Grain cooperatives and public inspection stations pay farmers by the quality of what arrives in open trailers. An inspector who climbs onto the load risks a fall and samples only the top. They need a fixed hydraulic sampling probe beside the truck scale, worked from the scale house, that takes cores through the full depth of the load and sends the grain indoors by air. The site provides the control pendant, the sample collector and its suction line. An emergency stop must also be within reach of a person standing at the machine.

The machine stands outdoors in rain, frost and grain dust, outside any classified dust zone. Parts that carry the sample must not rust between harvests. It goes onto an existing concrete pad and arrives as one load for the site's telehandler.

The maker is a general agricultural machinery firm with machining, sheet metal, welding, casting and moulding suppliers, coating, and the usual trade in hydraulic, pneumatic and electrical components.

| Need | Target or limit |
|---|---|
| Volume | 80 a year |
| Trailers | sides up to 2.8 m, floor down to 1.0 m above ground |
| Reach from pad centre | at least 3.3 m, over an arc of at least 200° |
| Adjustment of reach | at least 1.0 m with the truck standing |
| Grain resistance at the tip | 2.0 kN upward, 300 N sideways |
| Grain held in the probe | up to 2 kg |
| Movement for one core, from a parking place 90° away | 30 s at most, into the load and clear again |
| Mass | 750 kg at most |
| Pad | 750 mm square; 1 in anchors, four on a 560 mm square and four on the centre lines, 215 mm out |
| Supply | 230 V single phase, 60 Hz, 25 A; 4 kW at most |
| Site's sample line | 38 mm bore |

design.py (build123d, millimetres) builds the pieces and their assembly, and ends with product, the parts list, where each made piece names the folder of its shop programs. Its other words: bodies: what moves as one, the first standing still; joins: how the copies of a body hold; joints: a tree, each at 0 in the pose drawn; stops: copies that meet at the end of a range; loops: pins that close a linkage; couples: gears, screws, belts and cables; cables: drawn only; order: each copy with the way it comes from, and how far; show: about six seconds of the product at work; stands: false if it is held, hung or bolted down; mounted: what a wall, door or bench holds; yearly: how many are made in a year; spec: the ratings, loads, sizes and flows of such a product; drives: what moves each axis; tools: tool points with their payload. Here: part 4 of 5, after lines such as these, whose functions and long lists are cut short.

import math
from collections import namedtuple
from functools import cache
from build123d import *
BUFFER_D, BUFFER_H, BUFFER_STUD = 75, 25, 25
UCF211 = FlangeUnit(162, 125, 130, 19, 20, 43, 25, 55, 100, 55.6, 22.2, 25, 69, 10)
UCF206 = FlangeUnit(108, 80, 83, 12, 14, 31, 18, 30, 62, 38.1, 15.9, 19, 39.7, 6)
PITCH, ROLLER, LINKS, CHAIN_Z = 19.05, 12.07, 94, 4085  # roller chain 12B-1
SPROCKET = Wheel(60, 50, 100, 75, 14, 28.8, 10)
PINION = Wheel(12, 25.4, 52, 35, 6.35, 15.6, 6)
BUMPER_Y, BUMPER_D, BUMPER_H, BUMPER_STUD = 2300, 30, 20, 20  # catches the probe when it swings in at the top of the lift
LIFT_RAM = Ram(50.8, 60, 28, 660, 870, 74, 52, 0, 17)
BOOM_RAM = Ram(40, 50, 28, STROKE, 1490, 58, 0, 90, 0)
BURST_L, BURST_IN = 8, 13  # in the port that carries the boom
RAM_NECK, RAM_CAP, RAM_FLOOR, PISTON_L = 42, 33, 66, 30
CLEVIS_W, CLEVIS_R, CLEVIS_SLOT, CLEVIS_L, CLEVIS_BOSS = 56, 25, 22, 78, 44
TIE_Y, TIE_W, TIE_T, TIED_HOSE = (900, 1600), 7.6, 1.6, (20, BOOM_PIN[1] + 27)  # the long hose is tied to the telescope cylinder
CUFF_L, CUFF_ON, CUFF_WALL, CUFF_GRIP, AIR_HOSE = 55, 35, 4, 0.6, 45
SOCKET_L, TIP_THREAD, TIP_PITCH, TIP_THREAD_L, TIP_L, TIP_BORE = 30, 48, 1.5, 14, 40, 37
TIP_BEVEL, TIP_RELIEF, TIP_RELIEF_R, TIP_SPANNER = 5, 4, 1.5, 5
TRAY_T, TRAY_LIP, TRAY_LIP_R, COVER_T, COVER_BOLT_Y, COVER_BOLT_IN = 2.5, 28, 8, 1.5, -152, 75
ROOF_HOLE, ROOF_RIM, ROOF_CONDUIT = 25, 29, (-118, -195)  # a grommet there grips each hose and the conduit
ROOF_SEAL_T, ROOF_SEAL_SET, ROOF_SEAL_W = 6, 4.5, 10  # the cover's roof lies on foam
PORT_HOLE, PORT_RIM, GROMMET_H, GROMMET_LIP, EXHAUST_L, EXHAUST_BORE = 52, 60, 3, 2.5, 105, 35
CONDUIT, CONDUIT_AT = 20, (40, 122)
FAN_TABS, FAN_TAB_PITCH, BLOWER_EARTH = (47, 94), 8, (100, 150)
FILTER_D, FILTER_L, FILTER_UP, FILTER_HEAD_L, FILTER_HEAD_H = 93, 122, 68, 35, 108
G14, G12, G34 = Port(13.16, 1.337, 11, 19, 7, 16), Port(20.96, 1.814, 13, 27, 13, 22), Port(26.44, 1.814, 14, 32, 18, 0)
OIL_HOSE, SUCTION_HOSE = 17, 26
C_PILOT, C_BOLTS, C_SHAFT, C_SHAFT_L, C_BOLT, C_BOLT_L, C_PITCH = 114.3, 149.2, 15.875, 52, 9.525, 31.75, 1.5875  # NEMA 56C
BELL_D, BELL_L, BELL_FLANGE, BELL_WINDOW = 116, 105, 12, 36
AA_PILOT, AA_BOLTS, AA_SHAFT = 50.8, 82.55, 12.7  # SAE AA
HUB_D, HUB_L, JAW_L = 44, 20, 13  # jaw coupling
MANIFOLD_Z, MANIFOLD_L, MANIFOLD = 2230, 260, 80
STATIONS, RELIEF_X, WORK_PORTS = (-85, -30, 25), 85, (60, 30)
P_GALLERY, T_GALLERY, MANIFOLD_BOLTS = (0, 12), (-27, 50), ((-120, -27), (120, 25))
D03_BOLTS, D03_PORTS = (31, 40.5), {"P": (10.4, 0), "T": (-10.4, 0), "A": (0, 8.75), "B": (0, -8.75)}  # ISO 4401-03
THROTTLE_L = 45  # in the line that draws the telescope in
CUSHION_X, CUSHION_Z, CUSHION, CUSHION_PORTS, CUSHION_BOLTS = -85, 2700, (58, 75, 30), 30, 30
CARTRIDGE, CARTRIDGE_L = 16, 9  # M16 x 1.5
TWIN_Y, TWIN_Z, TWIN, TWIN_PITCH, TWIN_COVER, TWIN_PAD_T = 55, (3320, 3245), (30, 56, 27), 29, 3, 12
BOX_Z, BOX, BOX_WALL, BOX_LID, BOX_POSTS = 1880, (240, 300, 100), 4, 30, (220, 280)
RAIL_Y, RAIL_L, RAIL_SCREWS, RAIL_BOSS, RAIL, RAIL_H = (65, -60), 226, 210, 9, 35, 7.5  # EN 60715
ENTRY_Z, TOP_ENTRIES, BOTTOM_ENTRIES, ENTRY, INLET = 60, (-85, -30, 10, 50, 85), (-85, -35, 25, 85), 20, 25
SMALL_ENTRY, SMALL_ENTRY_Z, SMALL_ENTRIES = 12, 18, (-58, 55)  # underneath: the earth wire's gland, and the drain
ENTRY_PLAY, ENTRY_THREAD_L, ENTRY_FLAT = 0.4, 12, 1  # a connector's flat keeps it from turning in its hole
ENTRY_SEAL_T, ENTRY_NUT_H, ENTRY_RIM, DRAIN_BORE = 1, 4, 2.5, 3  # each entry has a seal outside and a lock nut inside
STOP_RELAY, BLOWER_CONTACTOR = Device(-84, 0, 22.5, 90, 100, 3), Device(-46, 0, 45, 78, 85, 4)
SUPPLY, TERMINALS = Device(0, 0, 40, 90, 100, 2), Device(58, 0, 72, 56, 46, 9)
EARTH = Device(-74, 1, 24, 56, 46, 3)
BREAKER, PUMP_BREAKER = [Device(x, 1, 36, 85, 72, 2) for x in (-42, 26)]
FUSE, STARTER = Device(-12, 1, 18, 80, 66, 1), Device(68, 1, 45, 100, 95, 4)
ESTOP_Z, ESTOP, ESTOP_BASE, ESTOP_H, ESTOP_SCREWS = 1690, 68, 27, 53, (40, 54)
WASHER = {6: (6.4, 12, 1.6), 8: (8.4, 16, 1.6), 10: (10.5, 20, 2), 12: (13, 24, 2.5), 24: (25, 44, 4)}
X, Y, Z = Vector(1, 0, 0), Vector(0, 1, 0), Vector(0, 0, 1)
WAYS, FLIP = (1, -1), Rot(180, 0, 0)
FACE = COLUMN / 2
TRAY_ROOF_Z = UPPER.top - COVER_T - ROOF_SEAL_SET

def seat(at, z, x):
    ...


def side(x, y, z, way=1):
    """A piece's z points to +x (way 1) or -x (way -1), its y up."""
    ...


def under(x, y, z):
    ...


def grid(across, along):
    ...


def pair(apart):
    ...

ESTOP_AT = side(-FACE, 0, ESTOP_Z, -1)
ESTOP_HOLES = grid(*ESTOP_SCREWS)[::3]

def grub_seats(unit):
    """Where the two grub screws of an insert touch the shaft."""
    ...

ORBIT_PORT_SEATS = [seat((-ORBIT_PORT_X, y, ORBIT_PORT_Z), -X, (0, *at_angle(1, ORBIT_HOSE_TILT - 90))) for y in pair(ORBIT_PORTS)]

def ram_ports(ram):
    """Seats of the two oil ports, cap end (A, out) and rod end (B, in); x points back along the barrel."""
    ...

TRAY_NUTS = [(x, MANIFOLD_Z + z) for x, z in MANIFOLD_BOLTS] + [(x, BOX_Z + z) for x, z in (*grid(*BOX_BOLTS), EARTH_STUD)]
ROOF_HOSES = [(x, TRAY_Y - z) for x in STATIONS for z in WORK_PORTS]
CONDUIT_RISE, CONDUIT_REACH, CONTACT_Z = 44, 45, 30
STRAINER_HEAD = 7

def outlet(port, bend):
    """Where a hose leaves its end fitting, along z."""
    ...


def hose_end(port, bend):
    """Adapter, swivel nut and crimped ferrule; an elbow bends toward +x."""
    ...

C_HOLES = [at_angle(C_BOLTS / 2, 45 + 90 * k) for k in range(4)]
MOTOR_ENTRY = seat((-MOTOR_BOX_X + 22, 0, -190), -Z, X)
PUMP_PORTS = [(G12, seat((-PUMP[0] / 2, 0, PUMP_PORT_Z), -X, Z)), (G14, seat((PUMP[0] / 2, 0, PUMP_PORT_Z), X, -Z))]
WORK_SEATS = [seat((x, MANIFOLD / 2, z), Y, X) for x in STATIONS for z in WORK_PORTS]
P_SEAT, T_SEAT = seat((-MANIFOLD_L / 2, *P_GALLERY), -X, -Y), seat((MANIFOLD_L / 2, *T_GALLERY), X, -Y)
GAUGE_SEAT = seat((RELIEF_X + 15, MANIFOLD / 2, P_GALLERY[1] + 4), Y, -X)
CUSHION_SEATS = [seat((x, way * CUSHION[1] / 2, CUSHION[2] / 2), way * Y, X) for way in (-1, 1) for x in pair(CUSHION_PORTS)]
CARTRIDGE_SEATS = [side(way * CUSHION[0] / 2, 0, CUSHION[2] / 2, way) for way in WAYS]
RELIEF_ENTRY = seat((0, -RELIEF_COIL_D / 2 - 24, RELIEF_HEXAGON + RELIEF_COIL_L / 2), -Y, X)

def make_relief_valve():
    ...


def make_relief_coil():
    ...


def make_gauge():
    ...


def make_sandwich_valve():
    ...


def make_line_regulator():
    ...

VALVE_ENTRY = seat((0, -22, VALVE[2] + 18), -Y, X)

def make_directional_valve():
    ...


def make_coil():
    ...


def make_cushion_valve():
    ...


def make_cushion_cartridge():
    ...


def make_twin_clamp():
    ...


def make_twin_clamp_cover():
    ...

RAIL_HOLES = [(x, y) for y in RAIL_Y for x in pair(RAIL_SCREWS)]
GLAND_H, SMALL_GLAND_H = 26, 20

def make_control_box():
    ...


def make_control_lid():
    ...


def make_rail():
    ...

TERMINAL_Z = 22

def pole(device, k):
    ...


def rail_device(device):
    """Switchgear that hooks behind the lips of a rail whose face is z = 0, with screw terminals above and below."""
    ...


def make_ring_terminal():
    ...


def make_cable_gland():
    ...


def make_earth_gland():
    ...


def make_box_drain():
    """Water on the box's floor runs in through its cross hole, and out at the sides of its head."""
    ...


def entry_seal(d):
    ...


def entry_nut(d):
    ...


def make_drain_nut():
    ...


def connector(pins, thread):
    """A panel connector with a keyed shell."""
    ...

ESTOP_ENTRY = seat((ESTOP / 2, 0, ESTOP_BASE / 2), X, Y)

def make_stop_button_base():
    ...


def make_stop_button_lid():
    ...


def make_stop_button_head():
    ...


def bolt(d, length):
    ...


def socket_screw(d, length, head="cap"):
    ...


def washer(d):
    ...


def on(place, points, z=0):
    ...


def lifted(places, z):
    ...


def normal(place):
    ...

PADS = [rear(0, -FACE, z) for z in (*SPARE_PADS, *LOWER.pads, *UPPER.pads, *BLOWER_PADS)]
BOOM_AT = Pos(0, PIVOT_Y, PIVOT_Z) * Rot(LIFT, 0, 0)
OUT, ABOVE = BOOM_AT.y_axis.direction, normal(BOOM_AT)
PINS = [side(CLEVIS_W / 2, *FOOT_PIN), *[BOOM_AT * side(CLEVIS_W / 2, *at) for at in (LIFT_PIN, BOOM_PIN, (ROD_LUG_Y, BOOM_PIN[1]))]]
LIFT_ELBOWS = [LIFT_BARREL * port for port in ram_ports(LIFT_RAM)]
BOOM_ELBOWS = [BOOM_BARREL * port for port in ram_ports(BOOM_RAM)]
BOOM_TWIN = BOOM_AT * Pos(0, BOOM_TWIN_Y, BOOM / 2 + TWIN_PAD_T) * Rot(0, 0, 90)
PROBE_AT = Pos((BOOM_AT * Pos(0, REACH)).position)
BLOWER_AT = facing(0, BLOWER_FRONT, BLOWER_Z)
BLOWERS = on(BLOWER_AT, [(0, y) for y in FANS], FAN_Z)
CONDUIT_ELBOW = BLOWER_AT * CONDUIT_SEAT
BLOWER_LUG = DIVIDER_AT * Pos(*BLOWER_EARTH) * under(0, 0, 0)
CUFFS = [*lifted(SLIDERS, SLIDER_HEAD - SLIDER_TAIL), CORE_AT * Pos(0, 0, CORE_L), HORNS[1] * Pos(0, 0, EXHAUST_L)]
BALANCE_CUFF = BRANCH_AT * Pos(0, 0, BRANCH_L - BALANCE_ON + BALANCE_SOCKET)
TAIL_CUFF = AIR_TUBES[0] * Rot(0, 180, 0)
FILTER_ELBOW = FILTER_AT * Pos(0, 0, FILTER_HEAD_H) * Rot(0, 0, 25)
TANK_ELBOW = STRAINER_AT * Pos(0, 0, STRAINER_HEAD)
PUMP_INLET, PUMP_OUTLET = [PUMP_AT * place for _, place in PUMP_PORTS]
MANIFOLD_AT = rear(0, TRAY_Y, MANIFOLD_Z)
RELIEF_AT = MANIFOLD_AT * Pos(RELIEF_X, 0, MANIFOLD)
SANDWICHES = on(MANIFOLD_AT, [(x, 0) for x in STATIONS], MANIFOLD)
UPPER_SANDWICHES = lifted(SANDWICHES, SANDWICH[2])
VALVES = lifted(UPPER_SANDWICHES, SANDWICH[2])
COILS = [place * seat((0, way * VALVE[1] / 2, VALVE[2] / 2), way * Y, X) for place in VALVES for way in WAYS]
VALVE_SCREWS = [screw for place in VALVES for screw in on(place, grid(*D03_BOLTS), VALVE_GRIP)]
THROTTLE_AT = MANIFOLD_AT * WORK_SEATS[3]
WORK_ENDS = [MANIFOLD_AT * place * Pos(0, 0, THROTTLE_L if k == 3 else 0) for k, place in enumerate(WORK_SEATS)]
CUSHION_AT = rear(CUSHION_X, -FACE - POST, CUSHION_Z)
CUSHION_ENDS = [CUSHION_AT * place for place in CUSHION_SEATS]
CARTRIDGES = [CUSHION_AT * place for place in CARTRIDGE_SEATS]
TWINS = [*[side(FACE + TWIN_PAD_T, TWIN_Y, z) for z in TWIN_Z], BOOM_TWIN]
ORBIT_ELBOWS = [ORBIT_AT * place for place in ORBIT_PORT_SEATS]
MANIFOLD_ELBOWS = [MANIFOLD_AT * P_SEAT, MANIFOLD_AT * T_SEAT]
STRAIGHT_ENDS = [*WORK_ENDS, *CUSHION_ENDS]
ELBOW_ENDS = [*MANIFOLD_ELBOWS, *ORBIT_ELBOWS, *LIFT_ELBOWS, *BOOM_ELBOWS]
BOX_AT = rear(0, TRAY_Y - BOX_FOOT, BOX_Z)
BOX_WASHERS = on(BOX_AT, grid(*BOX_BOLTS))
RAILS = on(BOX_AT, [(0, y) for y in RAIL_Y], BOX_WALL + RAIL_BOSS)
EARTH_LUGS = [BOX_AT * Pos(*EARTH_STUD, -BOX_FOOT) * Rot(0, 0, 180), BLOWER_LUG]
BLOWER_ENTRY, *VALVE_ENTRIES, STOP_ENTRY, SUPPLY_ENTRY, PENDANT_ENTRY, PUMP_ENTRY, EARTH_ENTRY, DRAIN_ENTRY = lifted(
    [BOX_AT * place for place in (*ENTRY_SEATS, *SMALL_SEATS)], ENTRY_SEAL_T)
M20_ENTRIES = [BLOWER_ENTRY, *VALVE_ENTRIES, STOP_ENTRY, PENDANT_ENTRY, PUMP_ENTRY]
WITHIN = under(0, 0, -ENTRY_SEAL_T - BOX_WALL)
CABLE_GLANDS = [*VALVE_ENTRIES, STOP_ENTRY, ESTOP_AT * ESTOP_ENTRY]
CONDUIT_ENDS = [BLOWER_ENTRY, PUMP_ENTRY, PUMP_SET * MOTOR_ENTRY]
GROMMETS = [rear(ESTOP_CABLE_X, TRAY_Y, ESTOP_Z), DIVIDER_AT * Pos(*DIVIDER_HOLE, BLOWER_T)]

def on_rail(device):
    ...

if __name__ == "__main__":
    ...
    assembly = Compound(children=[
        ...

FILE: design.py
        *[place * socket_screw(6, 90) for place in on(MANIFOLD_AT, MANIFOLD_BOLTS, MANIFOLD)],  # Manifold screw
        RELIEF_AT * make_relief_valve(),  # Relief valve-1
        RELIEF_AT * make_relief_coil(),  # Relief coil-1
        MANIFOLD_AT * GAUGE_SEAT * make_gauge(),  # Gauge-1
        SANDWICHES[0] * make_sandwich_valve(),  # Flow control valve-1
        SANDWICHES[1] * make_sandwich_valve(),  # Port relief valve-1
        SANDWICHES[2] * make_sandwich_valve(),  # Counterbalance valve-1
        *[place * make_sandwich_valve() for place in UPPER_SANDWICHES[::2]],  # Flow regulator
        UPPER_SANDWICHES[1] * make_sandwich_valve(),  # Pilot check valve-1
        THROTTLE_AT * make_line_regulator(),  # Line regulator-1
        VALVES[0] * make_directional_valve(),  # Directional valve-1
        *[place * make_coil() for place in COILS[:2]],  # Valve coil
        *[place * make_directional_valve() for place in VALVES[1:]],  # Cylinder valve
        *[place * make_coil() for place in COILS[2:]],  # Cylinder valve coil
        *[place * socket_screw(5, 120) for place in VALVE_SCREWS],  # Valve screw
        CUSHION_AT * make_cushion_valve(),  # Cushion valve-1
        *[place * make_cushion_cartridge() for place in CARTRIDGES],  # Cushion cartridge
        *[place * socket_screw(6, 45) for place in on(CUSHION_AT, [(0, y) for y in pair(CUSHION_BOLTS)], CUSHION[2])],  # Cushion valve screw
        *[place * make_twin_clamp() for place in TWINS],  # Twin clamp
        *[place * make_twin_clamp_cover() for place in lifted(TWINS, TWIN[2])],  # Twin clamp cover
        *[place * bolt(8, 40) for place in lifted(TWINS, TWIN[2] + TWIN_COVER)],  # Twin clamp bolt
        *[place * hose_end(G14, 0) for place in STRAIGHT_ENDS],  # Straight fitting
        *[place * hose_end(G14, 90) for place in ELBOW_ENDS],  # Elbow fitting
        *[place * hose_end(G14, 45) for place in (FILTER_ELBOW, PUMP_OUTLET)],  # Angled fitting
        TANK_ELBOW * hose_end(G12, 90),  # Tank elbow-1
        PUMP_INLET * hose_end(G12, 45),  # Pump elbow-1

        BOX_AT * make_control_box(),  # Control box-1
        *[place * washer(6) for place in BOX_WASHERS],  # Control box washer
        *[place * socket_screw(6, 16) for place in lifted(BOX_WASHERS, WASHER[6][2])],  # Control box screw
        *[place * make_ring_terminal() for place in EARTH_LUGS],  # Ring terminal
        *[place * socket_screw(6, 10) for place in lifted(EARTH_LUGS, 1)],  # Earth stud
        *[place * make_rail() for place in RAILS],  # Rail
        *[place * socket_screw(5, 10, "button") for place in on(BOX_AT, RAIL_HOLES, BOX_WALL + RAIL_BOSS + 1)],  # Rail screw
        *[on_rail(device) * rail_device(device) for device in (BREAKER, PUMP_BREAKER)],  # Breaker
        on_rail(FUSE) * rail_device(FUSE),  # Fuse-1
        on_rail(EARTH) * rail_device(EARTH),  # Earth terminal-1
        on_rail(STARTER) * rail_device(STARTER),  # Pump starter-1
        on_rail(BLOWER_CONTACTOR) * rail_device(BLOWER_CONTACTOR),  # Blower contactor-1
        on_rail(SUPPLY) * rail_device(SUPPLY),  # Power supply-1
        on_rail(STOP_RELAY) * rail_device(STOP_RELAY),  # Stop relay-1
        on_rail(TERMINALS) * rail_device(TERMINALS),  # Terminal strip-1
        BOX_AT * under(0, 0, BOX[2] + BOX_LID) * make_control_lid(),  # Control lid-1
        *[place * socket_screw(5, 40) for place in on(BOX_AT, grid(*BOX_POSTS), BOX[2] + BOX_LID)],  # Control lid screw
        *[place * make_cable_gland() for place in CABLE_GLANDS],  # Cable gland
        *[place * make_cable_gland() for place in CONDUIT_ENDS],  # Conduit fitting
        SUPPLY_ENTRY * connector(3, INLET),  # Supply inlet-1
        PENDANT_ENTRY * connector(16, ENTRY),  # Pendant socket-1
        EARTH_ENTRY * make_earth_gland(),  # Earth gland-1
        DRAIN_ENTRY * make_box_drain(),  # Box drain-1
        *[place * FLIP * entry_seal(ENTRY) for place in M20_ENTRIES],  # Entry seal
        SUPPLY_ENTRY * FLIP * entry_seal(INLET),  # Inlet seal-1
        *[place * FLIP * entry_seal(SMALL_ENTRY) for place in (EARTH_ENTRY, DRAIN_ENTRY)],  # Small entry seal
        *[place * WITHIN * entry_nut(ENTRY) for place in M20_ENTRIES],  # Entry nut
        SUPPLY_ENTRY * WITHIN * entry_nut(INLET),  # Inlet nut-1
        EARTH_ENTRY * WITHIN * entry_nut(SMALL_ENTRY),  # Earth gland nut-1
        DRAIN_ENTRY * WITHIN * make_drain_nut(),  # Drain nut-1
        ESTOP_AT * make_stop_button_base(),  # Stop button base-1
        ESTOP_AT * make_stop_button_lid(),  # Stop button lid-1
        ESTOP_AT * make_stop_button_head(),  # Stop button head-1
        *[place * socket_screw(4, 10) for place in on(ESTOP_AT, ESTOP_HOLES, 2.5)],  # Stop button screw
    ])


# ======== Pieces

BLUE, RED, DARK, GREY = "#2e6cb0 paint", "#b3201f paint", "#3a3a3c paint", "light grey plastic"
PLATE, SECTION, SHEET, ZINC = "mild steel S235", "structural steel S355", "steel DC01", "zinc steel"


def xyz(vector):
    return [round(value, 4) for value in Vector(vector)]


def made(material, finish, *names, **more):
    return {name: {"folder": name.lower().replace(" ", "_"), "material": material, "finish": finish, **more} for name in names}


def standard(size, *names):
    return {name: {"bought": size} for name in names}


def bought(what, material, finish, grams, *threads):
    return {"bought": what, "material": material, "finish": finish, "grams": grams, **({"threads": list(threads)} if threads else {})}


def tapped(d, pitch, length, place=Location()):
    """A thread from a place down its z."""
    return {"male": False, "d": d, "pitch": pitch, "from": xyz(place.position), "to": xyz(place.position - normal(place) * length)}


def stud(d, pitch, length, place=Location()):
    return {**tapped(d, pitch, length, place), "male": True}


def oil_port(port, place):
    return tapped(port.d, port.pitch, port.stud + 1, place)


def oil_stud(port):
    return stud(port.d, port.pitch, port.stud)


def entry_nut_piece(d, what=None):
    return bought(what or f"gland lock nut M{d} x 1.5", "PA6-GF30", GREY, round(d / 10), tapped(d, 1.5, ENTRY_NUT_H, FLIP))


def entry_seal_piece(d):
    return bought(f"gland sealing washer M{d}", "rubber CR", "black rubber", 1)


def bearing_pieces(name, unit, what, grams):
    grubs = [tapped(unit.grub, 1.5 if unit.grub > 6 else 1, (unit.rim - unit.bore) / 2, place)
             for place in lifted(grub_seats(unit), (unit.rim - unit.bore) / 2)]
    return {f"{name} housing": bought(what, "cast iron", DARK, grams[0]),
            f"{name} outer ring": bought(what, "bearing steel 100Cr6 with rubber seals", "bright steel", grams[1]),
            f"{name} inner ring": bought(what, "bearing steel 100Cr6", "bright steel", grams[2], *grubs)}


def ram_pieces(name, ram, grams):
    what = f"double-acting hydraulic cylinder {ram.bore}/{ram.rod} x {ram.stroke}, fork ends for 25 mm pins, 170 bar"
    rod_end = (ram.rod, 2, CLEVIS_L - RAM_NECK - 8, Pos(0, 0, ram.closed - RAM_NECK - 8))
    ports = [tapped(G14.d, G14.pitch, G14.stud + 1 + pocket, port) for port, pocket in zip(ram_ports(ram), (ram.pocket, 0))]
    return {f"{name} barrel": bought(what, "steel", RED, grams[0], *ports),
            f"{name} rod": bought(what, "steel, hard chromed", "chrome", grams[1], stud(*rod_end)),
            f"{name} piston": bought(what, "ductile iron", "bright steel", grams[2]),
            f"{name} clevis": bought(what, "cast steel", RED, 950, tapped(*rod_end)),
            f"{name} rod seal": bought(what, "polyurethane", "black rubber", 4),
            f"{name} piston seal": bought(what, "polyurethane", "black rubber", 5)}


ORBIT = "orbital hydraulic motor 200 cm3, SAE A four-bolt flange, 1 in keyed shaft, 140 bar"
PUMP_MOTOR = "single-phase motor 230 V 1.5 kW 1750 rpm, NEMA 56C, fan cooled, with capacitor and thermal cut-out"
GEAR_PUMP = "two-stage hydraulic gear pump 5.7 + 2.1 cm3, large stage unloads at 55 bar, SAE AA flange, 170 bar"
COUPLING = "jaw coupling, 5/8 in and 1/2 in keyed bores"
BLOWER = "two-stage bypass vacuum motor 230 V 1000 W, 145 mm, tangential discharge, with thermal cut-out"
VALVE_D03 = "directional valve D03, 4/3 closed centre, two 24 V 8 W solenoids"
FLOAT_D03 = "directional valve D03, 4/3 float centre (A and B to T), two 24 V 8 W solenoids"
RELIEF = "solenoid-vented cartridge relief valve, open to tank without current, set to 103 bar, 24 V 14 W"
FILTER = "spin-on return filter G 3/4, 10 micron, with bypass"
CONTROL_BOX = "polycarbonate enclosure 240 x 300 x 130 with wall feet and lid gasket, IP66"
STOP_BUTTON = "emergency stop station, latching, 2 NC, 24 V, IP66"
TWIN_CLAMP = "twin hose clamp DIN 3015-3, 17 mm, with cover plate"
M12, M20, M25 = [stud(d, 1.5, ENTRY_THREAD_L) for d in (SMALL_ENTRY, ENTRY, INLET)]
COUPLER_RING = (30, 1.5, 14, Pos(0, 0, 26))

PIECES = {
    **made(SECTION, BLUE, "Column", "Mast tube", "Outer boom", "Inner boom", "Lower stub", "Upper stub", "Pivot sleeve"),
    **made(SECTION, BLUE, "Cheek", "Cheek web", "Foot lug", "Boom doubler", "Lift lug", "Base lug", "Rod lug", "Fork ear"),
    **made(SECTION, BLUE, "Yoke side", "Yoke floor", "Probe tube", "Air branch"),
    **made(PLATE, BLUE, "Base plate", "Gusset", "Knee", "Shelf", "Top plate", "Cap ear", "Pad", "Tank pad", "Valve post", "Stop rib", "Stop plate"),
    **made(PLATE, BLUE, "Clamp pad", "Mast end", "Motor plate", "Cross bar", "Riser", "Boom collar", "Head plate"),
    **made(PLATE, BLUE, "Air tube clamp", "Inlet stub", "Inlet collar", "Blower spacer", "Box hook", "Pump bracket"),
    **made(PLATE, BLUE, "Jack lug", "Jack post", "Pad keeper"),
    **made(PLATE, BLUE, "Tank shell", "Tank top", "Tank bottom", "Tank boss", "Drain boss"),
    **made(PLATE, "bright steel", "Down pipe"),
    **made(SHEET, BLUE, "Cap", "Lower tray", "Upper tray", "Lower cover", "Upper cover", "Blower box", "Blower lid", "Vent hood", "Divider"),
    **made(PLATE, ZINC, "Blower ring", "Ring spacer"),
    **made(SECTION, BLUE, "Tip socket", threads=[tapped(TIP_THREAD, TIP_PITCH, TIP_THREAD_L, FLIP)]),
    **made("stainless steel 304", "stainless steel", "Probe tip",
           threads=[stud(TIP_THREAD, TIP_PITCH, TIP_THREAD_L - TIP_RELIEF, Pos(0, 0, TIP_THREAD_L))]),
    **made("steel C45", ZINC, "Pivot shaft", "Cylinder pin"),
    **made("stainless steel 304", "stainless steel", "Yoke journal", "Pad shim", "Tail shim"),
    **made("stainless steel 304", "stainless steel", "Sliding tube", "Core tube", "Core spacer", "Core flange"),
    **made("stainless steel 304", BLUE, "Air tube"),
    **made("phosphor bronze", "bronze", "Yoke bush", "Tail scraper"),
    **made("acetal (POM)", "white plastic", "Tail pad", "Mouth pad", "Tube gland", "Outlet liner"),
    **made("acetal (POM)", GREY, "Exhaust stub"),
    **made("foam", "black foam", "Blower gasket", "Cooling duct", "Duct seal", "Roof seal"),  # soft closed-cell EPDM
    **made("rubber EPDM", "black rubber", "Core gasket"),

    **bearing_pieces("Mast bearing", UCF211, "four-bolt flange ball bearing UCF211, sealed, with grub screws", (2450, 578, 472)),
    **bearing_pieces("Boom bearing", UCF206, "four-bolt flange ball bearing UCF206, sealed, with grub screws", (790, 170, 140)),
    **ram_pieces("Lift cylinder", LIFT_RAM, (8600, 3600, 330)),
    **ram_pieces("Boom cylinder", BOOM_RAM, (9100, 6500, 180)),
    "Buffer": bought("rubber buffer 75 x 25 with M12 stud", "rubber NR", "black rubber", 220, stud(12, 1.75, BUFFER_STUD)),
    "Swing buffer": bought("rubber buffer 30 x 20 with M8 stud", "rubber NR", "black rubber", 32, stud(8, 1.25, BUMPER_STUD)),
    "Burst valve": bought("hose burst valve insert G 1/4, shuts at 18 L/min", "steel", "bright steel", 7, stud(G14.d, G14.pitch, BURST_L)),
    "Lug bush": bought("sintered bronze bush 25 x 30 x 20, oil filled", "sintered bronze", "bronze", 29),
    "Key": bought("parallel key DIN 6885 A 14 x 9 x 70", "steel C45", "bright steel", 66),
    "Sprocket": bought("sprocket 12B-1, 60 teeth, keyed bore 50", "steel C45", "blackened steel", 11700,
                       tapped(10, 1.5, SPROCKET.hub / 2 - SPROCKET.key_top, side(SPROCKET.hub / 2, 0, SPROCKET.long / 2))),
    "Pinion": bought("sprocket 12B-1, 12 hardened teeth, keyed bore 1 in", "steel C45", "blackened steel", 590,
                     tapped(6, 1, PINION.hub / 2 - PINION.key_top, side(PINION.hub / 2, 0, PINION.long / 2))),
    "Chain": bought(f"roller chain 12B-1, {LINKS} links", "steel", "blackened steel", 2100),
    "Slew motor case": bought(ORBIT, "cast iron", DARK, 6500, *[oil_port(G14, port) for port in ORBIT_PORT_SEATS]),
    "Slew motor shaft": bought(ORBIT, "steel, hardened", "bright steel", 500),
    "Split pin": {**bought("split pin ISO 1234 5 x 36", "mild steel", ZINC, 6), "set": True},
    "Hose tie": bought("cable tie 7.6 x 300, weatherproof", "PA6", "black plastic", 4),
    "Clamp insert": bought("split rubber insert 40 x 50 for a tube clamp, conductive", "rubber NBR", "black rubber", 20),
    "Gland seal": bought("pneumatic rod seal and wiper 40 x 50 x 7, for dry running", "TPU", "black rubber", 5),
    "Gland clip": bought("worm drive hose clip 50-70", "stainless steel", "stainless steel", 25),
    "Cuff clip": bought("worm drive hose clip 32-50", "stainless steel", "stainless steel", 21),
    "Tail cuff clip": bought("worm drive hose clip 40-60", "stainless steel", "stainless steel", 23),
    "Hose cuff": bought("conductive cuff for 38 mm suction hose, socket 40", "rubber NBR", "black rubber", 35),
    "Balance cuff": bought("conductive cuff for 38 mm suction hose, long socket 40 x 65", "rubber NBR", "black rubber", 55),
    "Tail cuff": bought("conductive cuff for 38 mm suction hose, socket 50", "rubber NBR", "black rubber", 45),
    "Blower housing": bought(BLOWER, "aluminium", ZINC, 550),
    "Blower impeller": bought(BLOWER, "aluminium", "aluminium", 180),
    "Blower motor": bought(BLOWER, "steel", "black plastic", 1700),
    "Port grommet": bought("grommet 45 x 52", "rubber NBR", "white rubber", 8),
    "Divider grommet": {**bought("rubber grommet 16 x 12 for 2 mm sheet", "rubber NBR", "black rubber", 2), "flexible": True},
    "Tray grommet": {**bought("rubber grommet 16 x 12 for 2.5 mm sheet", "rubber NBR", "black rubber", 2), "flexible": True},
    "Hose grommet": {**bought("sealing grommet for a 25 mm hole and a 17 mm hose", "rubber CR", "black rubber", 3), "flexible": True},
    "Conduit grommet": {**bought("sealing grommet for a 25 mm hole and a 20 mm conduit", "rubber CR", "black rubber", 3), "flexible": True},
    "Lid gasket": bought("self-adhesive closed-cell foam tape 10 x 6", "EPDM foam", "black foam", 14),
    "Vent louvre": bought("round snap-in louvre vent for a 100 mm hole, without mesh", "PA6", "dark grey plastic", 35),
    "Vent filter": bought("open-cell foam air filter 104 x 5, flame-retardant, washable", "foam", "black foam", 2),
    "Blower inlet": bought("keyed panel plug, 2 poles and earth, 250 V 16 A, M20, IP67", "PA6 V0", GREY, 35, M20, stud(*COUPLER_RING)),
    "Conduit elbow": bought("keyed angled coupler, 2 poles and earth, 250 V 16 A, IP67, for 20 mm conduit", "PA6 V0", GREY, 55,
                            tapped(*COUPLER_RING)),
    "Conduit nut": entry_nut_piece(ENTRY),
    "Drain plug": bought("magnetic drain plug G 1/4 with seal", "steel", ZINC, 40, oil_stud(G14)),
    "Breather": bought("filler breather G 3/4 with dipstick", "PA6", "black plastic", 70, oil_stud(G34)),
    "Strainer": bought("tank-mounted suction strainer G 3/4, 125 micron", "steel", ZINC, 160, oil_stud(G34), oil_port(G12, Pos(0, 0, STRAINER_HEAD))),
    "Filter head": bought(FILTER, "aluminium", "aluminium", 450, oil_stud(G34), oil_port(G14, Pos(0, 0, FILTER_HEAD_H))),
    "Filter canister": bought(FILTER, "steel", "white paint", 480),
    "Pump motor": bought(PUMP_MOTOR, "steel", "grey paint", 19500, tapped(ENTRY, 1.5, ENTRY_THREAD_L + 2, MOTOR_ENTRY),
                         *[tapped(C_BOLT, C_PITCH, 19, Pos(at)) for at in C_HOLES]),
    "Pump motor shaft": bought(PUMP_MOTOR, "steel", "bright steel", 150),
    "Pump motor bolt": bought("hexagon bolt 3/8-16 UNC x 1 1/4", "steel", ZINC, 25, stud(C_BOLT, C_PITCH, C_BOLT_L)),
    "Bell housing": bought("bell housing NEMA 56C to SAE AA", "aluminium", "aluminium", 1100,
                           *[tapped(8, 1.25, 14, Pos(0, y, BELL_L)) for y in pair(AA_BOLTS)]),
    "Window plug": bought("rubber plug for a 36 mm hole", "rubber NBR", "black rubber", 14),
    "Motor hub": bought(COUPLING, "sintered steel", "blackened steel", 210,
                        tapped(3, 0.5, HUB_D / 2 - 5 * C_SHAFT / 8, side(HUB_D / 2, 0, -HUB_L / 2))),
    "Pump hub": bought(COUPLING, "sintered steel", "blackened steel", 220,
                       tapped(3, 0.5, HUB_D / 2 - 5 * AA_SHAFT / 8, side(HUB_D / 2, 0, -HUB_L / 2))),
    "Spider": bought(COUPLING, "rubber NBR", "black rubber", 12),
    "Pump": bought(GEAR_PUMP, "aluminium", "aluminium", 2400, *[oil_port(*port) for port in PUMP_PORTS]),
    "Pump shaft": bought(GEAR_PUMP, "steel, hardened", "bright steel", 70),
    "Manifold": bought("bar manifold, three D03 stations with relief cavity, 210 bar", "aluminium", "aluminium", 3800,
                       tapped(ENTRY, 1.5, 14, Pos(RELIEF_X, 0, MANIFOLD)),
                       *[oil_port(G14, port) for port in (P_SEAT, T_SEAT, GAUGE_SEAT, *WORK_SEATS)],
                       *[tapped(5, 0.8, 12, Pos(x + dx, dy, MANIFOLD)) for x in STATIONS for dx, dy in grid(*D03_BOLTS)]),
    "Relief valve": bought(RELIEF, "steel", ZINC, 200, stud(ENTRY, 1.5, 12)),
    "Relief coil": bought(RELIEF, "steel", "black plastic", 220),
    "Gauge": bought("pressure gauge 63 mm, 0-160 bar, G 1/4", "stainless steel", "stainless steel", 200, oil_stud(G14)),
    "Flow control valve": bought("sandwich flow control D03, meter-out on A and B", "steel", "blackened steel", 1100),
    "Flow regulator": bought("sandwich two-way pressure-compensated flow regulator D03 in P, 1 to 16 L/min", "steel", "blackened steel", 1200),
    "Port relief valve": bought("sandwich relief valve D03, A to T at 30 bar, B to T at 60 bar", "steel", "blackened steel", 1200),
    "Line regulator": bought("in-line two-way flow regulator G 1/4, 6.9 L/min out, free flow back", "steel", ZINC, 90, oil_stud(G14),
                             oil_port(G14, Pos(0, 0, THROTTLE_L))),
    "Pilot check valve": bought("sandwich pilot-operated check D03 on A and B", "steel", "blackened steel", 1100),
    "Counterbalance valve": bought("sandwich valve D03, counterbalance at 70 bar on A, relief at 90 bar on B", "steel", "blackened steel", 1200),
    "Directional valve": bought(VALVE_D03, "cast iron", "blackened steel", 1200),
    "Valve coil": bought(VALVE_D03, "steel", "black plastic", 400),
    "Cylinder valve": bought(FLOAT_D03, "cast iron", "blackened steel", 1200),
    "Cylinder valve coil": bought(FLOAT_D03, "steel", "black plastic", 400),
    "Cushion valve": bought("cross-port cushion valve body G 1/4", "cast iron", DARK, 800, *[oil_port(G14, port) for port in CUSHION_SEATS],
                            *[tapped(CARTRIDGE, 1.5, CARTRIDGE_L + 2, place) for place in CARTRIDGE_SEATS]),
    "Cushion cartridge": bought("relief cartridge M16 x 1.5, set to 80 bar", "steel", ZINC, 50, stud(CARTRIDGE, 1.5, CARTRIDGE_L)),
    "Twin clamp": bought(TWIN_CLAMP, "PP", "#1f6b3a plastic", 25),
    "Twin clamp cover": bought(TWIN_CLAMP, "steel", ZINC, 38),
    "Straight fitting": bought("hydraulic hose end G 1/4, straight, with sealed adapter", "steel", ZINC, 80, oil_stud(G14)),
    "Elbow fitting": bought("hydraulic hose end G 1/4, 90 degrees, with adjustable adapter", "steel", ZINC, 120, oil_stud(G14)),
    "Angled fitting": bought("hydraulic hose end G 1/4, 45 degrees, with adjustable adapter", "steel", ZINC, 120, oil_stud(G14)),
    "Tank elbow": bought("suction hose end G 1/2, 90 degrees, with adjustable adapter", "steel", ZINC, 260, oil_stud(G12)),
    "Pump elbow": bought("suction hose end G 1/2, 45 degrees, with adjustable adapter", "steel", ZINC, 260, oil_stud(G12)),
    "Control box": bought(CONTROL_BOX, "PC V0", GREY, 920,
                          *[tapped(5, 0.8, 11, place)
                            for place in (*on(Location(), RAIL_HOLES, BOX_WALL + RAIL_BOSS), *on(Location(), grid(*BOX_POSTS), BOX[2]))]),

    "Control lid": bought(CONTROL_BOX, "PC V0", GREY, 500),
    "Rail": bought("top-hat rail EN 60715 35 x 7.5", "steel", ZINC, 80),
    "Ring terminal": bought("ring terminal M6 for 4 mm2", "copper", "tin", 2),
    "Breaker": bought("two-pole circuit breaker with 30 mA RCD, 230 V 16 A, curve D, rail clip", "PA6 V0", GREY, 230),
    "Fuse": bought("fuse holder with 2 A fuse, rail clip", "PA6 V0", GREY, 60),
    "Earth terminal": bought("earth terminal block, three ways, rail clip", "PA6 V0", "green plastic", 70),
    "Pump starter": bought("contactor 25 A with 9-13 A overload relay, 24 V coil, rail clip", "PA6 V0", "dark grey plastic", 520),
    "Blower contactor": bought("contactor 16 A, 24 V coil, rail clip", "PA6 V0", "dark grey plastic", 340),
    "Power supply": bought("power supply 230 V to 24 V 2.5 A, rail clip", "PA6 V0", GREY, 330),
    "Stop relay": bought("safety relay 24 V, contacts 6 A, rail clip", "PA6 V0", "yellow plastic", 190),
    "Terminal strip": bought("terminal strip, nine three-deck ways, six with diodes, rail clip", "PA6 V0", GREY, 160),
    "Cable gland": bought("cable gland M20 x 1.5, IP68", "PA6", GREY, 12, M20),
    "Conduit fitting": bought("liquid-tight conduit fitting M20 x 1.5", "PA6", GREY, 14, M20),
    "Supply inlet": bought("keyed panel plug, 2 poles and earth, 250 V 32 A, M25 with flat, IP67", "PA6 V0", "black plastic", 40, M25),
    "Pendant socket": bought("keyed panel connector, 16 poles, 24 V 5 A, M20 with flat, IP67", "PA6 V0", "black plastic", 35, M20),
    "Earth gland": bought("cable gland M12 x 1.5, IP68", "PA6", GREY, 4, M12),
    "Box drain": bought("breather drain M12 x 1.5, IP66", "PA6", GREY, 3, M12),
    "Entry seal": entry_seal_piece(ENTRY), "Inlet seal": entry_seal_piece(INLET), "Small entry seal": entry_seal_piece(SMALL_ENTRY),
    "Entry nut": entry_nut_piece(ENTRY), "Inlet nut": entry_nut_piece(INLET), "Earth gland nut": entry_nut_piece(SMALL_ENTRY),
    "Drain nut": entry_nut_piece(SMALL_ENTRY, "slotted gland lock nut M12 x 1.5"),
    "Stop button base": bought(STOP_BUTTON, "PC", "dark grey plastic", 45, tapped(ENTRY, 1.5, 2.5, ESTOP_ENTRY)),
    "Stop button lid": bought(STOP_BUTTON, "PC", "yellow plastic", 90),
    "Stop button head": bought(STOP_BUTTON, "PC", "red plastic", 40),

    **standard("ISO4017 M16x55", "Mast bearing bolt"), **standard("ISO7040 M16", "Mast bearing nut"), **standard("ISO7040 M12", "Buffer nut"),
    **standard("ISO4017 M12x40", "Yoke bolt"), **standard("ISO4035 M12", "Yoke nut"), **standard("ISO7089 M12", "Yoke washer"),
    **standard("ISO4017 M10x40", "Slew motor bolt"), **standard("ISO7040 M10", "Slew motor nut"),
    **standard("ISO4017 M10x25", "Motor plate bolt", "Boom bearing bolt"),
    **standard("ISO4017 M10x50", "Jack screw"), **standard("ISO4035 M10", "Jack nut"),
    **standard("ISO4017 M8x12", "Cap bolt", "Tank bolt", "Tray bolt"), **standard("ISO4017 M8x16", "Bracket bolt"),
    **standard("ISO4017 M8x20", "Pump bolt"), **standard("ISO4017 M8x40", "Spacer bolt", "Twin clamp bolt"),
    **standard("ISO4017 M6x12", "Blower box bolt", "Cover bolt"), **standard("ISO4017 M6x35", "Clamp bolt"),
    **standard("ISO4017 M6x80", "Blower bolt"), "Core bolt": {"bought": "ISO4017 M6x16", "finish": "stainless steel"},
    "Control box screw": {"bought": "ISO4762 M6x16", "finish": ZINC}, "Earth stud": {"bought": "ISO4762 M6x10", "finish": ZINC},
    **standard("ISO7089 M6", "Control box washer"), **standard("ISO4762 M6x45", "Cushion valve screw"),
    **standard("ISO4762 M6x90", "Manifold screw"),
    **standard("ISO4762 M5x40", "Control lid screw"), **standard("ISO4762 M5x120", "Valve screw"), **standard("ISO4762 M4x10", "Stop button screw"),
    **standard("ISO7380 M5x10", "Mouth pad screw", "Rail screw"),
    **standard("ISO4026 M10x20", "Sprocket set screw"), **standard("ISO4026 M10x8", "Mast bearing grub screw"),
    **standard("ISO4026 M6x8", "Sleeve set screw"),
    **standard("ISO4026 M6x10", "Pinion set screw"), **standard("ISO4026 M6x6", "Boom bearing grub screw"),
    **standard("ISO4026 M3x10", "Hub set screw"),
    **standard("ISO7089 M8", "Cap washer"), **standard("ISO7089 M10", "Motor plate washer"), **standard("ISO7089 M24", "Pin washer"),
    **standard("CLINCH M6", "Blower box nut", "Divider nut", "Tray nut", "Cover nut"),
    "Cover stud": {"bought": "STUD M6x10", "finish": BLUE}, "Hook stud": {"bought": "STUD M6x20", "finish": BLUE},
}


# ======== What moves as one, and what holds it together

def some(name, *numbers):
    return [f"{name}-{k}" for k in numbers]


def every(name, count):
    return some(name, *range(1, count + 1))


def one(*names):
    return [f"{name}-1" for name in names]


def pinned(*numbers):
    return [copy for name in ("Cylinder pin", "Pin washer", "Split pin") for copy in some(name, *numbers)]


def barrel_copies(name):
    return one(f"{name} barrel", f"{name} rod seal")


def rod_copies(name):
    return one(f"{name} rod", f"{name} piston", f"{name} piston seal", f"{name} clevis")


def bearing_copies(name, k):
    return [f"{name} {part}-{k}" for part in ("housing", "outer ring", "inner ring")]


BODIES = {
    "column": one("Base plate", "Column"),
    "mast": [*one("Mast tube", "Lower stub", "Upper stub", "Cheek web", "Foot lug", "Lug bush", "Key", "Sprocket", "Sprocket set screw"),
             *every("Mast end", 2),
             *every("Cheek", 2),
             *every("Mast bearing inner ring", 2), *every("Mast bearing grub screw", 4), *every("Boom bearing housing", 2),
             *every("Boom bearing outer ring", 2), *every("Boom bearing bolt", 8)],
    "pinion": one("Pinion", "Pinion set screw", "Slew motor shaft"),
    "boom": [*one("Outer boom", "Pivot sleeve", "Pivot shaft", "Boom doubler", "Lift lug", "Base lug", "Tail cuff", "Tail cuff clip"),
             *every("Sleeve set screw", 2), *every("Boom bearing inner ring", 2),
             *every("Boom bearing grub screw", 4), *every("Cross bar", 2), *every("Pad shim", 4), *every("Mouth pad", 4),
             *every("Pad keeper", 4), *every("Mouth pad screw", 8),
             "Lug bush-2", *every("Hose tie", 2), "Clamp pad-3", "Twin clamp-3", "Twin clamp cover-3", "Twin clamp bolt-3",
             *barrel_copies("Boom cylinder"), *pinned(3), *some("Elbow fitting", 7, 8),
             *every("Air tube", 2), *every("Tube gland", 2), *every("Gland seal", 2), *every("Gland clip", 2), *every("Air tube clamp", 4),
             *every("Clamp bolt", 8)],
    "lift barrel": [*barrel_copies("Lift cylinder"), *pinned(1), *some("Elbow fitting", 5, 6), "Burst valve-1"],
    "lift rod": [*rod_copies("Lift cylinder"), *pinned(2)],
    "inner boom": [*one("Inner boom", "Rod lug", "Riser", "Boom collar", "Head plate", "Swing buffer"), "Cross bar-3", *every("Fork ear", 2),
                   *every("Yoke journal", 2), *every("Yoke washer", 2), *every("Yoke bolt", 2), *every("Yoke nut", 2),
                   *every("Tail shim", 4), *every("Tail pad", 4), *every("Tail scraper", 2),
                   *rod_copies("Boom cylinder"), *pinned(4), *every("Sliding tube", 2), *some("Air tube clamp", 5, 6), *every("Clamp insert", 2),
                   *some("Clamp bolt", 9, 10, 11, 12), *every("Hose cuff", 2), *every("Cuff clip", 2)],
    "probe": [*one("Yoke floor", "Probe tube", "Core tube", "Air branch", "Tip socket", "Probe tip"), *every("Yoke side", 2), *every("Yoke bush", 2),
              *every("Core spacer", 3), *one("Core flange", "Core gasket"), *every("Core bolt", 2),
              "Hose cuff-3", "Balance cuff-1", *some("Cuff clip", 3, 5)],
    "pump rotor": [*one("Pump motor shaft", "Motor hub", "Spider", "Pump hub", "Pump shaft"), *every("Hub set screw", 2)],
    "suction rotor": ["Blower impeller-1"],
    "clean air rotor": ["Blower impeller-2"],
}


def joined(how, copy, *others):
    return [[copy, other, how] for other in others]


def paired(how, these, those):
    return [[this, that, how] for this, that in zip(these, those)]


DEVICES = {"Stop relay-1": STOP_RELAY, "Blower contactor-1": BLOWER_CONTACTOR, "Power supply-1": SUPPLY, "Terminal strip-1": TERMINALS,
           "Earth terminal-1": EARTH, "Breaker-1": BREAKER, "Fuse-1": FUSE, "Breaker-2": PUMP_BREAKER, "Pump starter-1": STARTER}

JOINS = [
    *joined("weld", "Column-1", *one("Base plate", "Shelf", "Top plate", "Valve post"), *every("Gusset", 4), *every("Knee", 2),
            *every("Pad", len(PADS)), *every("Tank pad", 2), *every("Clamp pad", 2), *every("Stop rib", 4)),
    *joined("weld", "Base plate-1", *every("Gusset", 4)), *joined("weld", "Shelf-1", *every("Knee", 2)),
    *joined("weld", "Top plate-1", *every("Cap ear", 2), "Jack lug-1"), *joined("weld", "Motor plate-1", "Jack post-1"),
    *paired("weld", every("Stop rib", 4), some("Stop plate", 1, 1, 2, 2)),
    *joined("weld", "Mast tube-1", *every("Mast end", 2), *every("Cheek", 2), *one("Cheek web", "Foot lug")),
    *joined("weld", "Cheek web-1", *every("Cheek", 2)), *paired("press", every("Lug bush", 2), one("Foot lug", "Lift lug")),
    *paired("weld", one("Lower stub", "Upper stub"), every("Mast end", 2)),
    *joined("weld", "Outer boom-1", *one("Pivot sleeve", "Boom doubler", "Base lug"), *every("Cross bar", 2), "Clamp pad-3"),
    *joined("weld", "Boom doubler-1", "Lift lug-1"),
    *joined("press", "Inner boom-1", *every("Tail pad", 4)), *paired("solder", every("Tail scraper", 2), every("Sliding tube", 2)),
    *joined("weld", "Inner boom-1", *one("Rod lug", "Riser", "Boom collar", "Head plate")), *joined("weld", "Riser-1", "Cross bar-3"),
    *joined("weld", "Head plate-1", *every("Fork ear", 2)),
    *joined("weld", "Yoke floor-1", *every("Yoke side", 2), "Probe tube-1"),
    *joined("weld", "Probe tube-1", *one("Air branch", "Tip socket")), *joined("weld", "Core tube-1", *every("Core spacer", 3), "Core flange-1"),
    *joined("weld", "Blower box-1", "Divider-1", *every("Inlet stub", 2), *every("Inlet collar", 2)),
    *joined("weld", "Blower lid-1", *every("Blower spacer", 4), *every("Box hook", 2), "Vent hood-1"),
    *joined("snap", "Blower lid-1", *every("Vent louvre", 2)),
    *joined("weld", "Tank shell-1", *one("Tank top", "Tank bottom"), "Tank boss-3"), *joined("weld", "Tank top-1", *every("Tank boss", 2)),
    *joined("weld", "Tank bottom-1", "Drain boss-1"), *joined("weld", "Tank boss-2", "Down pipe-1"),
    *paired("press", every("Yoke bush", 2), every("Yoke side", 2)), *paired("clamp", every("Tube gland", 2), every("Air tube", 2)),
    *paired("press", every("Gland seal", 2), every("Tube gland", 2)),  # squeezed into its groove
    *paired("press", one("Outlet liner", "Exhaust stub"), every("Blower housing", 2)),
    *joined("press", "Blower box-1", *every("Blower box nut", 4), *every("Hook stud", 2)), *joined("press", "Lower tray-1", *every("Cover stud", 4)),
    *joined("press", "Upper tray-1", *every("Tray nut", len(TRAY_NUTS)), *some("Cover stud", 5, 6, 7, 8)),
    *joined("press", "Divider-1", "Divider nut-1"),
    *joined("press", "Lower cover-1", *every("Cover nut", 4)), *joined("press", "Upper cover-1", *some("Cover nut", 5, 6, 7, 8)),
    *paired("clamp", every("Air tube clamp", 4), some("Air tube", 1, 1, 2, 2)),
    *paired("clamp", some("Air tube clamp", 5, 6), every("Clamp insert", 2)), *paired("press", every("Clamp insert", 2), every("Sliding tube", 2)),
    *joined("tie", "Boom cylinder barrel-1", *every("Hose tie", 2)), *joined("press", "Bell housing-1", "Window plug-1"),
    *joined("glue", "Blower box-1", *every("Blower gasket", 2)), *joined("glue", "Blower lid-1", *every("Cooling duct", 2), "Lid gasket-1"),
    *paired("glue", every("Cooling duct", 2), every("Duct seal", 2)), *joined("glue", "Upper tray-1", "Roof seal-1"),
    *paired("press", every("Vent filter", 2), every("Cooling duct", 2)),
    *paired("clamp", every("Gland clip", 2), every("Tube gland", 2)),
    *paired("clamp", [*every("Cuff clip", 5), "Tail cuff clip-1"], [*every("Hose cuff", 4), *one("Balance cuff", "Tail cuff")]),
    *paired("press", [*every("Hose cuff", 4), *one("Balance cuff", "Tail cuff")],
            [*every("Sliding tube", 2), *one("Core tube", "Exhaust stub", "Air branch", "Air tube")]),
    *[[copy, f"Rail-{device.rail + 1}", "snap"] for copy, device in DEVICES.items()],
]


# ======== Hoses and cables

def route(d, finish, *stations):
    """Stations are (body, point) or (body, point, heading); without a heading the line runs on from the point before to the point after."""
    points = [Vector(station[1]) for station in stations]
    through = []
    for k, (body, _, *heading) in enumerate(stations):
        way = Vector(heading[0]) if heading else (points[k] - points[k - 1]).normalized() + (points[k + 1] - points[k]).normalized()
        through.append([body, xyz(points[k]), xyz(way.normalized())])
    return {"d": d, "finish": finish, "through": through}


def leaves(place, body="column"):
    return (body, place.position, normal(place))


def enters(place, body="column"):
    return (body, place.position, -normal(place))


def via(body, *points, frame=Location()):
    return [(body, (frame * Pos(point)).position) for point in points]


def oil_hose(*stations):
    return route(OIL_HOSE, "black rubber", *stations)


def through_clamp(k):
    """Both ends of the k-th hole of the twin clamps, counted from the top."""
    z = TWIN_Z[k // 2] + pair(TWIN_PITCH)[1 - k % 2]
    return [("column", (FACE + TWIN_PAD_T + TWIN[2] / 2, TWIN_Y + y, z), Y) for y in pair(TWIN[0] + 4)]


def through_roof(x, y):
    return [("column", (x, y, z), Z) for z in (TRAY_ROOF_Z - TRAY_T - GROMMET_LIP, TRAY_ROOF_Z + 2 * ROOF_SEAL_T)]


def along_boom(way):
    """Both ends of a hole of the twin clamp on the boom."""
    return [("boom", (BOOM_TWIN * Pos(y, -way * TWIN_PITCH / 2, TWIN[2] / 2)).position, OUT) for y in pair(TWIN[0] + 4)]


def hose_mouth(place, bend=0, port=G14):
    return place * outlet(port, bend)


def cuff_mouth(place):
    return place * Pos(0, 0, CUFF_L - CUFF_ON)


def gland_mouth(place):
    return place * Pos(0, 0, GLAND_H)


SLEW_A, SLEW_B, BOOM_A, BOOM_B, LIFT_A, LIFT_B = [[leaves(hose_mouth(place)), *through_roof(*at)] for place, at in zip(WORK_ENDS, ROOF_HOSES)]
CUSHION_MOUTHS = [hose_mouth(place) for place in CUSHION_ENDS]

OIL_HOSES = [
    route(SUCTION_HOSE, "black rubber", leaves(hose_mouth(TANK_ELBOW, 90, G12)), *via("column", (175, -255, 520), (205, -250, 740)),
          enters(hose_mouth(PUMP_INLET, 45, G12))),
    oil_hose(leaves(hose_mouth(PUMP_OUTLET, 45)), ("column", (-140, -245, 1130), Z), *[("column", (-145, -180, z), Z) for z in (1400, 1640, 2040)],
             enters(hose_mouth(MANIFOLD_ELBOWS[0], 90))),
    oil_hose(leaves(hose_mouth(MANIFOLD_ELBOWS[1], 90)), *[("column", (145, -175, z), -Z) for z in (2040, 1640, 1400, 960)],
             enters(hose_mouth(FILTER_ELBOW, 45))),
    oil_hose(*SLEW_A, enters(CUSHION_MOUTHS[0])),
    oil_hose(*SLEW_B, enters(CUSHION_MOUTHS[1])),
    # The slew motor's hoses bow out round the column's corner, clear of the louvres and of the hood's mouth
    oil_hose(leaves(CUSHION_MOUTHS[2]), *via("column", (-80, -165, 3000), (-74, -146, 3240), (-130, -140, 3400)), ("column", (-164, -115, 3580), Z),
             *via("column", (-135, -130, 3760)), enters(hose_mouth(ORBIT_ELBOWS[0], 90))),
    oil_hose(leaves(CUSHION_MOUTHS[3]), *via("column", (-58, -168, 3000), (-48, -146, 3240), (-100, -144, 3400), (-134, -130, 3490)),
             ("column", (-140, -115, 3580), Z), *via("column", (-134, -130, 3670), (-95, -146, 3780)), enters(hose_mouth(ORBIT_ELBOWS[1], 90))),
    # The telescope's hoses lie close to the boom and under the air hose, to pass the cap when it is raised and slewed
    oil_hose(*BOOM_A, *via("column", (0, -195, 2745), (60, -190, 3010), (110, -180, 3185), (155, -115, 3300)), *through_clamp(0),
             *via("column", (150, 260, 3322), (130, 470, 3328)), *via("mast", (100, 615, 3390), (88, 675, 3560)),
             *via("boom", (72, 215, -40), (58, 255, 52), (12, 325, 74), frame=BOOM_AT), *along_boom(-1),
             enters(hose_mouth(BOOM_ELBOWS[0], 90), "boom")),
    oil_hose(*BOOM_B, *via("column", (12, -165, 2745), (65, -165, 3020), (115, -160, 3180), (155, -105, 3275)), *through_clamp(1),
             *via("column", (150, 260, 3264), (135, 490, 3250)), *via("mast", (105, 630, 3345), (88, 700, 3560)),
             *via("boom", (72, 250, -45), (60, 292, 46), (30, 348, 73), frame=BOOM_AT), *along_boom(1),
             *via("boom", (44, 560, 90), (44, 690, 118), frame=BOOM_AT),
             *[("boom", (BOOM_AT * Pos(TIED_HOSE[0], y, TIED_HOSE[1])).position, OUT) for y in TIE_Y],
             enters(hose_mouth(BOOM_ELBOWS[1], 90), "boom")),
    # Lift A, through the counterbalance valve to the cap end, which carries the boom; B, with its relief, to the rod end
    oil_hose(*LIFT_A, *via("column", (85, -195, 2745), (137, -190, 2985), (168, -160, 3115), (160, -80, 3205)), *through_clamp(3),
             ("column", (156, 135, 3163), (0.1, 0.1, -1)), *via("column", (190, 125, 2900), (190, 190, 2730), (150, 320, 2685)),
             *via("lift barrel", (72, 480, 2765)),
             enters(hose_mouth(LIFT_ELBOWS[0], 90), "lift barrel")),
    oil_hose(*LIFT_B, *via("column", (37, -165, 2745), (92, -165, 2980), (140, -160, 3130), (160, -95, 3230)), *through_clamp(2),
             ("column", (152, 160, 3185), (0, 0.35, -1)), *via("column", (150, 230, 3055), (130, 385, 3005)),
             *via("lift barrel", (75, 610, 3095), (58, 770, 3315)), enters(hose_mouth(LIFT_ELBOWS[1], 90), "lift barrel")),
]

# Points from the probe's pin, and the hose's heading at each
SAMPLE_ARCH = [((-126, -290, 2), (-18, 74, 63)), ((-141, -252, 52), (-26, 40, 87)), ((-145, -191, 129), (18, 79, 61)),
               ((-121, -126, 159), (42, 86, 16)), ((-87, -67, 155), (53, 80, -28)), ((-51, -18, 120), (49, 57, -71)), ((-18, 10, 50), (30, 11, -98))]

AIR_HOSES = [
    route(AIR_HOSE, "black rubber", leaves(cuff_mouth(CUFFS[3])),
          *via("column", (-420, -210, 3810), (-555, 30, 3880), (-600, 300, 3940), (-475, 545, 3945)),  # slack for the slew
          *via("mast", (-165, 600, 4025)), enters(cuff_mouth(TAIL_CUFF), "boom")),
    route(AIR_HOSE, "black rubber", leaves(cuff_mouth(CUFFS[0]), "inner boom"), *via("inner boom", (92, -171, 45), (69, -36, 102), frame=PROBE_AT),
          *via("probe", (52, 94, 78), (24, 161, -15), frame=PROBE_AT), enters(cuff_mouth(BALANCE_CUFF), "probe")),
    route(AIR_HOSE, "black rubber", leaves(cuff_mouth(CUFFS[1]), "inner boom"),
          *[("inner boom", PROBE_AT.position + point, heading) for point, heading in SAMPLE_ARCH], enters(cuff_mouth(CUFFS[2]), "probe")),
]


def terminal(device, k, way):
    """In the k-th wire entry on top of a device (way 1) or under it (way -1)."""
    return on_rail(device) * seat((pole(device, k), way * (device.high / 2 - 5), TERMINAL_Z), way * Y, X)


def inside(entry, x=0, y=0):
    """The inner end of a connector."""
    return entry * under(x, y, -ENTRY_THREAD_L)


def box_wire(colour, start, end, *points, d=3):
    return route(d, f"{colour} plastic", leaves(start), *via("column", *points, frame=BOX_AT), enters(end))


def valve_cable(k, way, *points):
    """From that way of the terminal strip, through the k-th gland, to the k-th valve; the last is the relief valve."""
    start = [leaves(terminal(TERMINALS, way, 1)), *via("column", *points, frame=BOX_AT), leaves(VALVE_ENTRIES[k] * Pos(0, 0, -4)),
             leaves(gland_mouth(VALVE_ENTRIES[k]))]
    if k == len(VALVES):
        return route(6, "black rubber", *start, enters(RELIEF_AT * RELIEF_ENTRY))
    entry = VALVES[k] * VALVE_ENTRY
    under_coil = [("column", (VALVE_ENTRIES[k] * Pos(0, 0, GLAND_H + 35)).position - Y * 35, -Y),
                  ("column", (entry * Pos(0, 0, 115)).position + Y * 35, -Y)]
    return route(6, "black rubber", *start, *under_coil, enters(entry * Pos(0, 0, 80)), enters(entry))


CORES = {"black": -1, "green": 0, "red": 1}
ELBOW_MOUTH = CONDUIT_ELBOW * side(CONDUIT_REACH, 0, CONDUIT_RISE)
PUMP_CONDUIT = [leaves(gland_mouth(PUMP_ENTRY)), ("column", (125, -205, 1520), -Z), enters(gland_mouth(CONDUIT_ENDS[2]))]
BLOWER_CONDUIT = [leaves(gland_mouth(BLOWER_ENTRY)), ("column", (-150, -215, 2200), Z), *through_roof(*ROOF_CONDUIT),
                  *via("column", (-150, -205, 2700), (-160, -208, 3330)), enters(ELBOW_MOUTH)]


def beside(colour, stations):
    """The cores lie side by side in a conduit."""
    return [(body, Vector(point) + Y * 3.5 * CORES[colour], *heading) for body, point, *heading in stations]


def pump_wire(colour, start, *points):
    run = [leaves(PUMP_ENTRY * Pos(0, 0, -10)), *PUMP_CONDUIT, enters(CONDUIT_ENDS[2] * Pos(0, 0, -12))]
    return route(3, f"{colour} plastic", leaves(start), *via("column", *points, frame=BOX_AT), *beside(colour, run))


def fan_tab(k, colour):
    return BLOWERS[k] * side(FAN_TABS[0], FAN_TAB_PITCH * CORES[colour], FAN_TABS[1])


def blower_wire(colour, start, *points):
    """To the coupler at the blower box."""
    run = [leaves(BLOWER_ENTRY * Pos(0, 0, -10)), *BLOWER_CONDUIT, enters(CONDUIT_ELBOW * side(CONDUIT_RISE - CONTACT_Z, 0, CONDUIT_RISE)),
           enters(CONDUIT_ELBOW * Pos(0, 0, CONTACT_Z))]
    return route(3, f"{colour} plastic", leaves(start), *via("column", *points, frame=BOX_AT), *beside(colour, run))


def blower_lead(colour):
    """From the blower box's inlet to the clean air motor."""
    run = [leaves(inside(CONDUIT_ELBOW)), *via("column", (92, 80, 112), frame=BLOWER_AT)]
    return route(3, f"{colour} plastic", *beside(colour, run), enters(fan_tab(1, colour)))


def blower_link(colour):
    """On from the clean air motor to the suction motor."""
    run = [*via("column", (75, 85, 112), frame=BLOWER_AT), leaves(GROMMETS[1] * Pos(0, 0, -8)), leaves(GROMMETS[1] * Pos(0, 0, 6)),
           *via("column", (80, -85, 112), frame=BLOWER_AT)]
    return route(3, f"{colour} plastic", leaves(fan_tab(1, colour)), *beside(colour, run), enters(fan_tab(0, colour)))


def barrel(lug):
    return lug * seat((15, 0, 3), X, Y)


WIRES = [
    box_wire("black", inside(SUPPLY_ENTRY, 4), terminal(BREAKER, 0, -1)), box_wire("red", inside(SUPPLY_ENTRY, -4), terminal(BREAKER, 1, -1)),
    box_wire("green", inside(SUPPLY_ENTRY, 0, -5), terminal(EARTH, 2, -1), (-55, -115, 50)),
    route(3, "green plastic", leaves(terminal(EARTH, 1, -1)), *via("column", (-68, -110, 33), frame=BOX_AT),
          *[leaves(EARTH_ENTRY * Pos(0, 0, z)) for z in (-ENTRY_THREAD_L, SMALL_GLAND_H)], enters(barrel(EARTH_LUGS[0]))),
    box_wire("black", terminal(BREAKER, 0, -1), terminal(PUMP_BREAKER, 0, -1), (-35, -120, 32), (0, -120, 32)),
    box_wire("red", terminal(BREAKER, 1, -1), terminal(PUMP_BREAKER, 1, -1), (-17, -124, 39), (19, -124, 39)),
    box_wire("black", terminal(PUMP_BREAKER, 0, 1), terminal(STARTER, 0, 1), (34, 3, 38)),
    box_wire("red", terminal(PUMP_BREAKER, 1, 1), terminal(STARTER, 1, 1), (46, 17, 62)),
    box_wire("black", terminal(BREAKER, 0, 1), terminal(BLOWER_CONTACTOR, 0, -1)),
    box_wire("red", terminal(BREAKER, 1, 1), terminal(BLOWER_CONTACTOR, 1, -1)),
    box_wire("black", terminal(BREAKER, 0, 1), terminal(FUSE, 0, 1), (-32, 4, 30), d=2),
    box_wire("black", terminal(FUSE, 0, -1), terminal(SUPPLY, 0, -1), (-7, -109, 45), (1, -106, 54), (2.5, -90, 58), (2.5, -15, 48), d=2),
    box_wire("red", terminal(BREAKER, 1, 1), terminal(SUPPLY, 1, -1), (-12, 3, 48), d=2),
    box_wire("blue", terminal(SUPPLY, 0, 1), terminal(STOP_RELAY, 2, 1), (-25, 126, 28), (-62, 126, 28), d=2),
    box_wire("white", terminal(SUPPLY, 1, 1), terminal(TERMINALS, 1, 1), (22, 124, 30), d=2),
    box_wire("white", terminal(SUPPLY, 1, 1), terminal(STOP_RELAY, 1, 1), (-8, 130, 22), (-68, 130, 22), d=2),
    box_wire("blue", terminal(STOP_RELAY, 2, -1), terminal(TERMINALS, 0, -1), (-60, 5, 22), (10, 8, 22), d=2),
    box_wire("grey", terminal(STOP_RELAY, 1, -1), terminal(TERMINALS, 3, -1), (-66, 0, 17), (30, 3, 17)),
    box_wire("yellow", terminal(TERMINALS, 8, 1), terminal(STOP_RELAY, 0, 1), (84, 122, 22), (55, 137, 18), (25, 138, 16), (-40, 138, 16),
             (-74, 137, 18), d=4),
    box_wire("blue", terminal(TERMINALS, 6, -1), terminal(STARTER, 2, 1), d=2),
    box_wire("white", terminal(TERMINALS, 7, -1), terminal(STARTER, 3, 1), d=2),
    box_wire("blue", terminal(TERMINALS, 1, -1), terminal(BLOWER_CONTACTOR, 2, -1), (22, 12, 70), (-28, 10, 70), d=2),
    box_wire("white", terminal(TERMINALS, 2, -1), terminal(BLOWER_CONTACTOR, 3, -1), (28, 12, 76), (-18, 10, 76), d=2),
    box_wire("grey", inside(PENDANT_ENTRY), terminal(TERMINALS, 4, -1), (25, -113, 74), (26, -88, 100), (32, -25, 102), (50, 8, 72), d=5),
    pump_wire("black", terminal(STARTER, 0, -1)), pump_wire("red", terminal(STARTER, 1, -1)),
    pump_wire("green", terminal(EARTH, 0, -1), (-60, -116, 72), (60, -120, 72)),
    blower_wire("black", terminal(BLOWER_CONTACTOR, 0, 1)), blower_wire("red", terminal(BLOWER_CONTACTOR, 1, 1)),
    blower_wire("green", terminal(EARTH, 0, 1), (-100, 5, 50), (-104, 100, 60)),
    *[wire(colour) for wire in (blower_lead, blower_link) for colour in CORES],
    route(3, "green plastic", leaves(fan_tab(1, "green")), *via("column", (72, 100, 125), (62, 35, 148), frame=BLOWER_AT),
          enters(barrel(BLOWER_LUG))),
    route(6, "black rubber", leaves(terminal(STOP_RELAY, 0, -1)), *via("column", (-98, -30, 55), (-98, -100, 60), frame=BOX_AT),
          leaves(STOP_ENTRY * Pos(0, 0, -10)), leaves(gland_mouth(STOP_ENTRY)), ("column", (-113, -190, 1675), (-1, 0.5, -0.2)),
          enters(GROMMETS[0] * Pos(0, 0, 5)), enters(GROMMETS[0] * Pos(0, 0, -8)),
          enters(gland_mouth(CABLE_GLANDS[-1])), enters(ESTOP_AT * seat((15, 0, ESTOP_BASE / 2), X, Y))),
    valve_cable(0, 0, (22, 113, 41), (0, 121, 49), (-23, 129, 58)), valve_cable(1, 3, (13, 133, 58)),
    valve_cable(2, 5), valve_cable(3, 7),
    route(CONDUIT, GREY, *PUMP_CONDUIT), route(CONDUIT, GREY, *BLOWER_CONDUIT),
]


# ======== Order of assembly

def put(copies, way=None, travel=300):
    return {"put": [copies] if isinstance(copies, str) else copies, **({"from": xyz(way), "travel": travel} if way is not None else {})}


def steer(copies, *moves):
    return {**put(copies), "path": [xyz(move) for move in moves]}


def fit(name, places, travel, first=1, way=1):
    """Copies that each come in along their own z; those that come the same way share a step."""
    steps = {}
    for k, place in enumerate(places, first):
        steps.setdefault(tuple(xyz(normal(place) * way)), []).append(f"{name}-{k}")
    return [put(copies, heading, travel) for heading, copies in steps.items()]


def group(name, *steps):
    return {"group": name, "steps": list(steps)}


def pin_steps(*numbers):
    return [put(some("Cylinder pin", *numbers), X, 100), put(some("Pin washer", *numbers), -X, 40),
            *[put(f"Split pin-{k}", -PINS[k - 1].x_axis.direction, 50) for k in numbers]]


def cuff_steps(k):
    return [put(f"Hose cuff-{k}", normal(CUFFS[k - 1]), 45), put(f"Cuff clip-{k}", normal(CUFFS[k - 1]), 50)]


def air_tube_group(k):
    return group(f"air tubes {k}", put(f"Sliding tube-{k}"), put(f"Tail scraper-{k}", -OUT, 40), put(f"Air tube-{k}", -OUT, 1400),
                 put(f"@gland {k}", OUT, 220), put(f"Gland clip-{k}", OUT, 220),
                 put(some("Air tube clamp", 2 * k - 1, 2 * k), -OUT, 1600), put(f"Clamp insert-{k}", OUT, 150),
                 put(f"Air tube clamp-{k + 4}", OUT, 150))
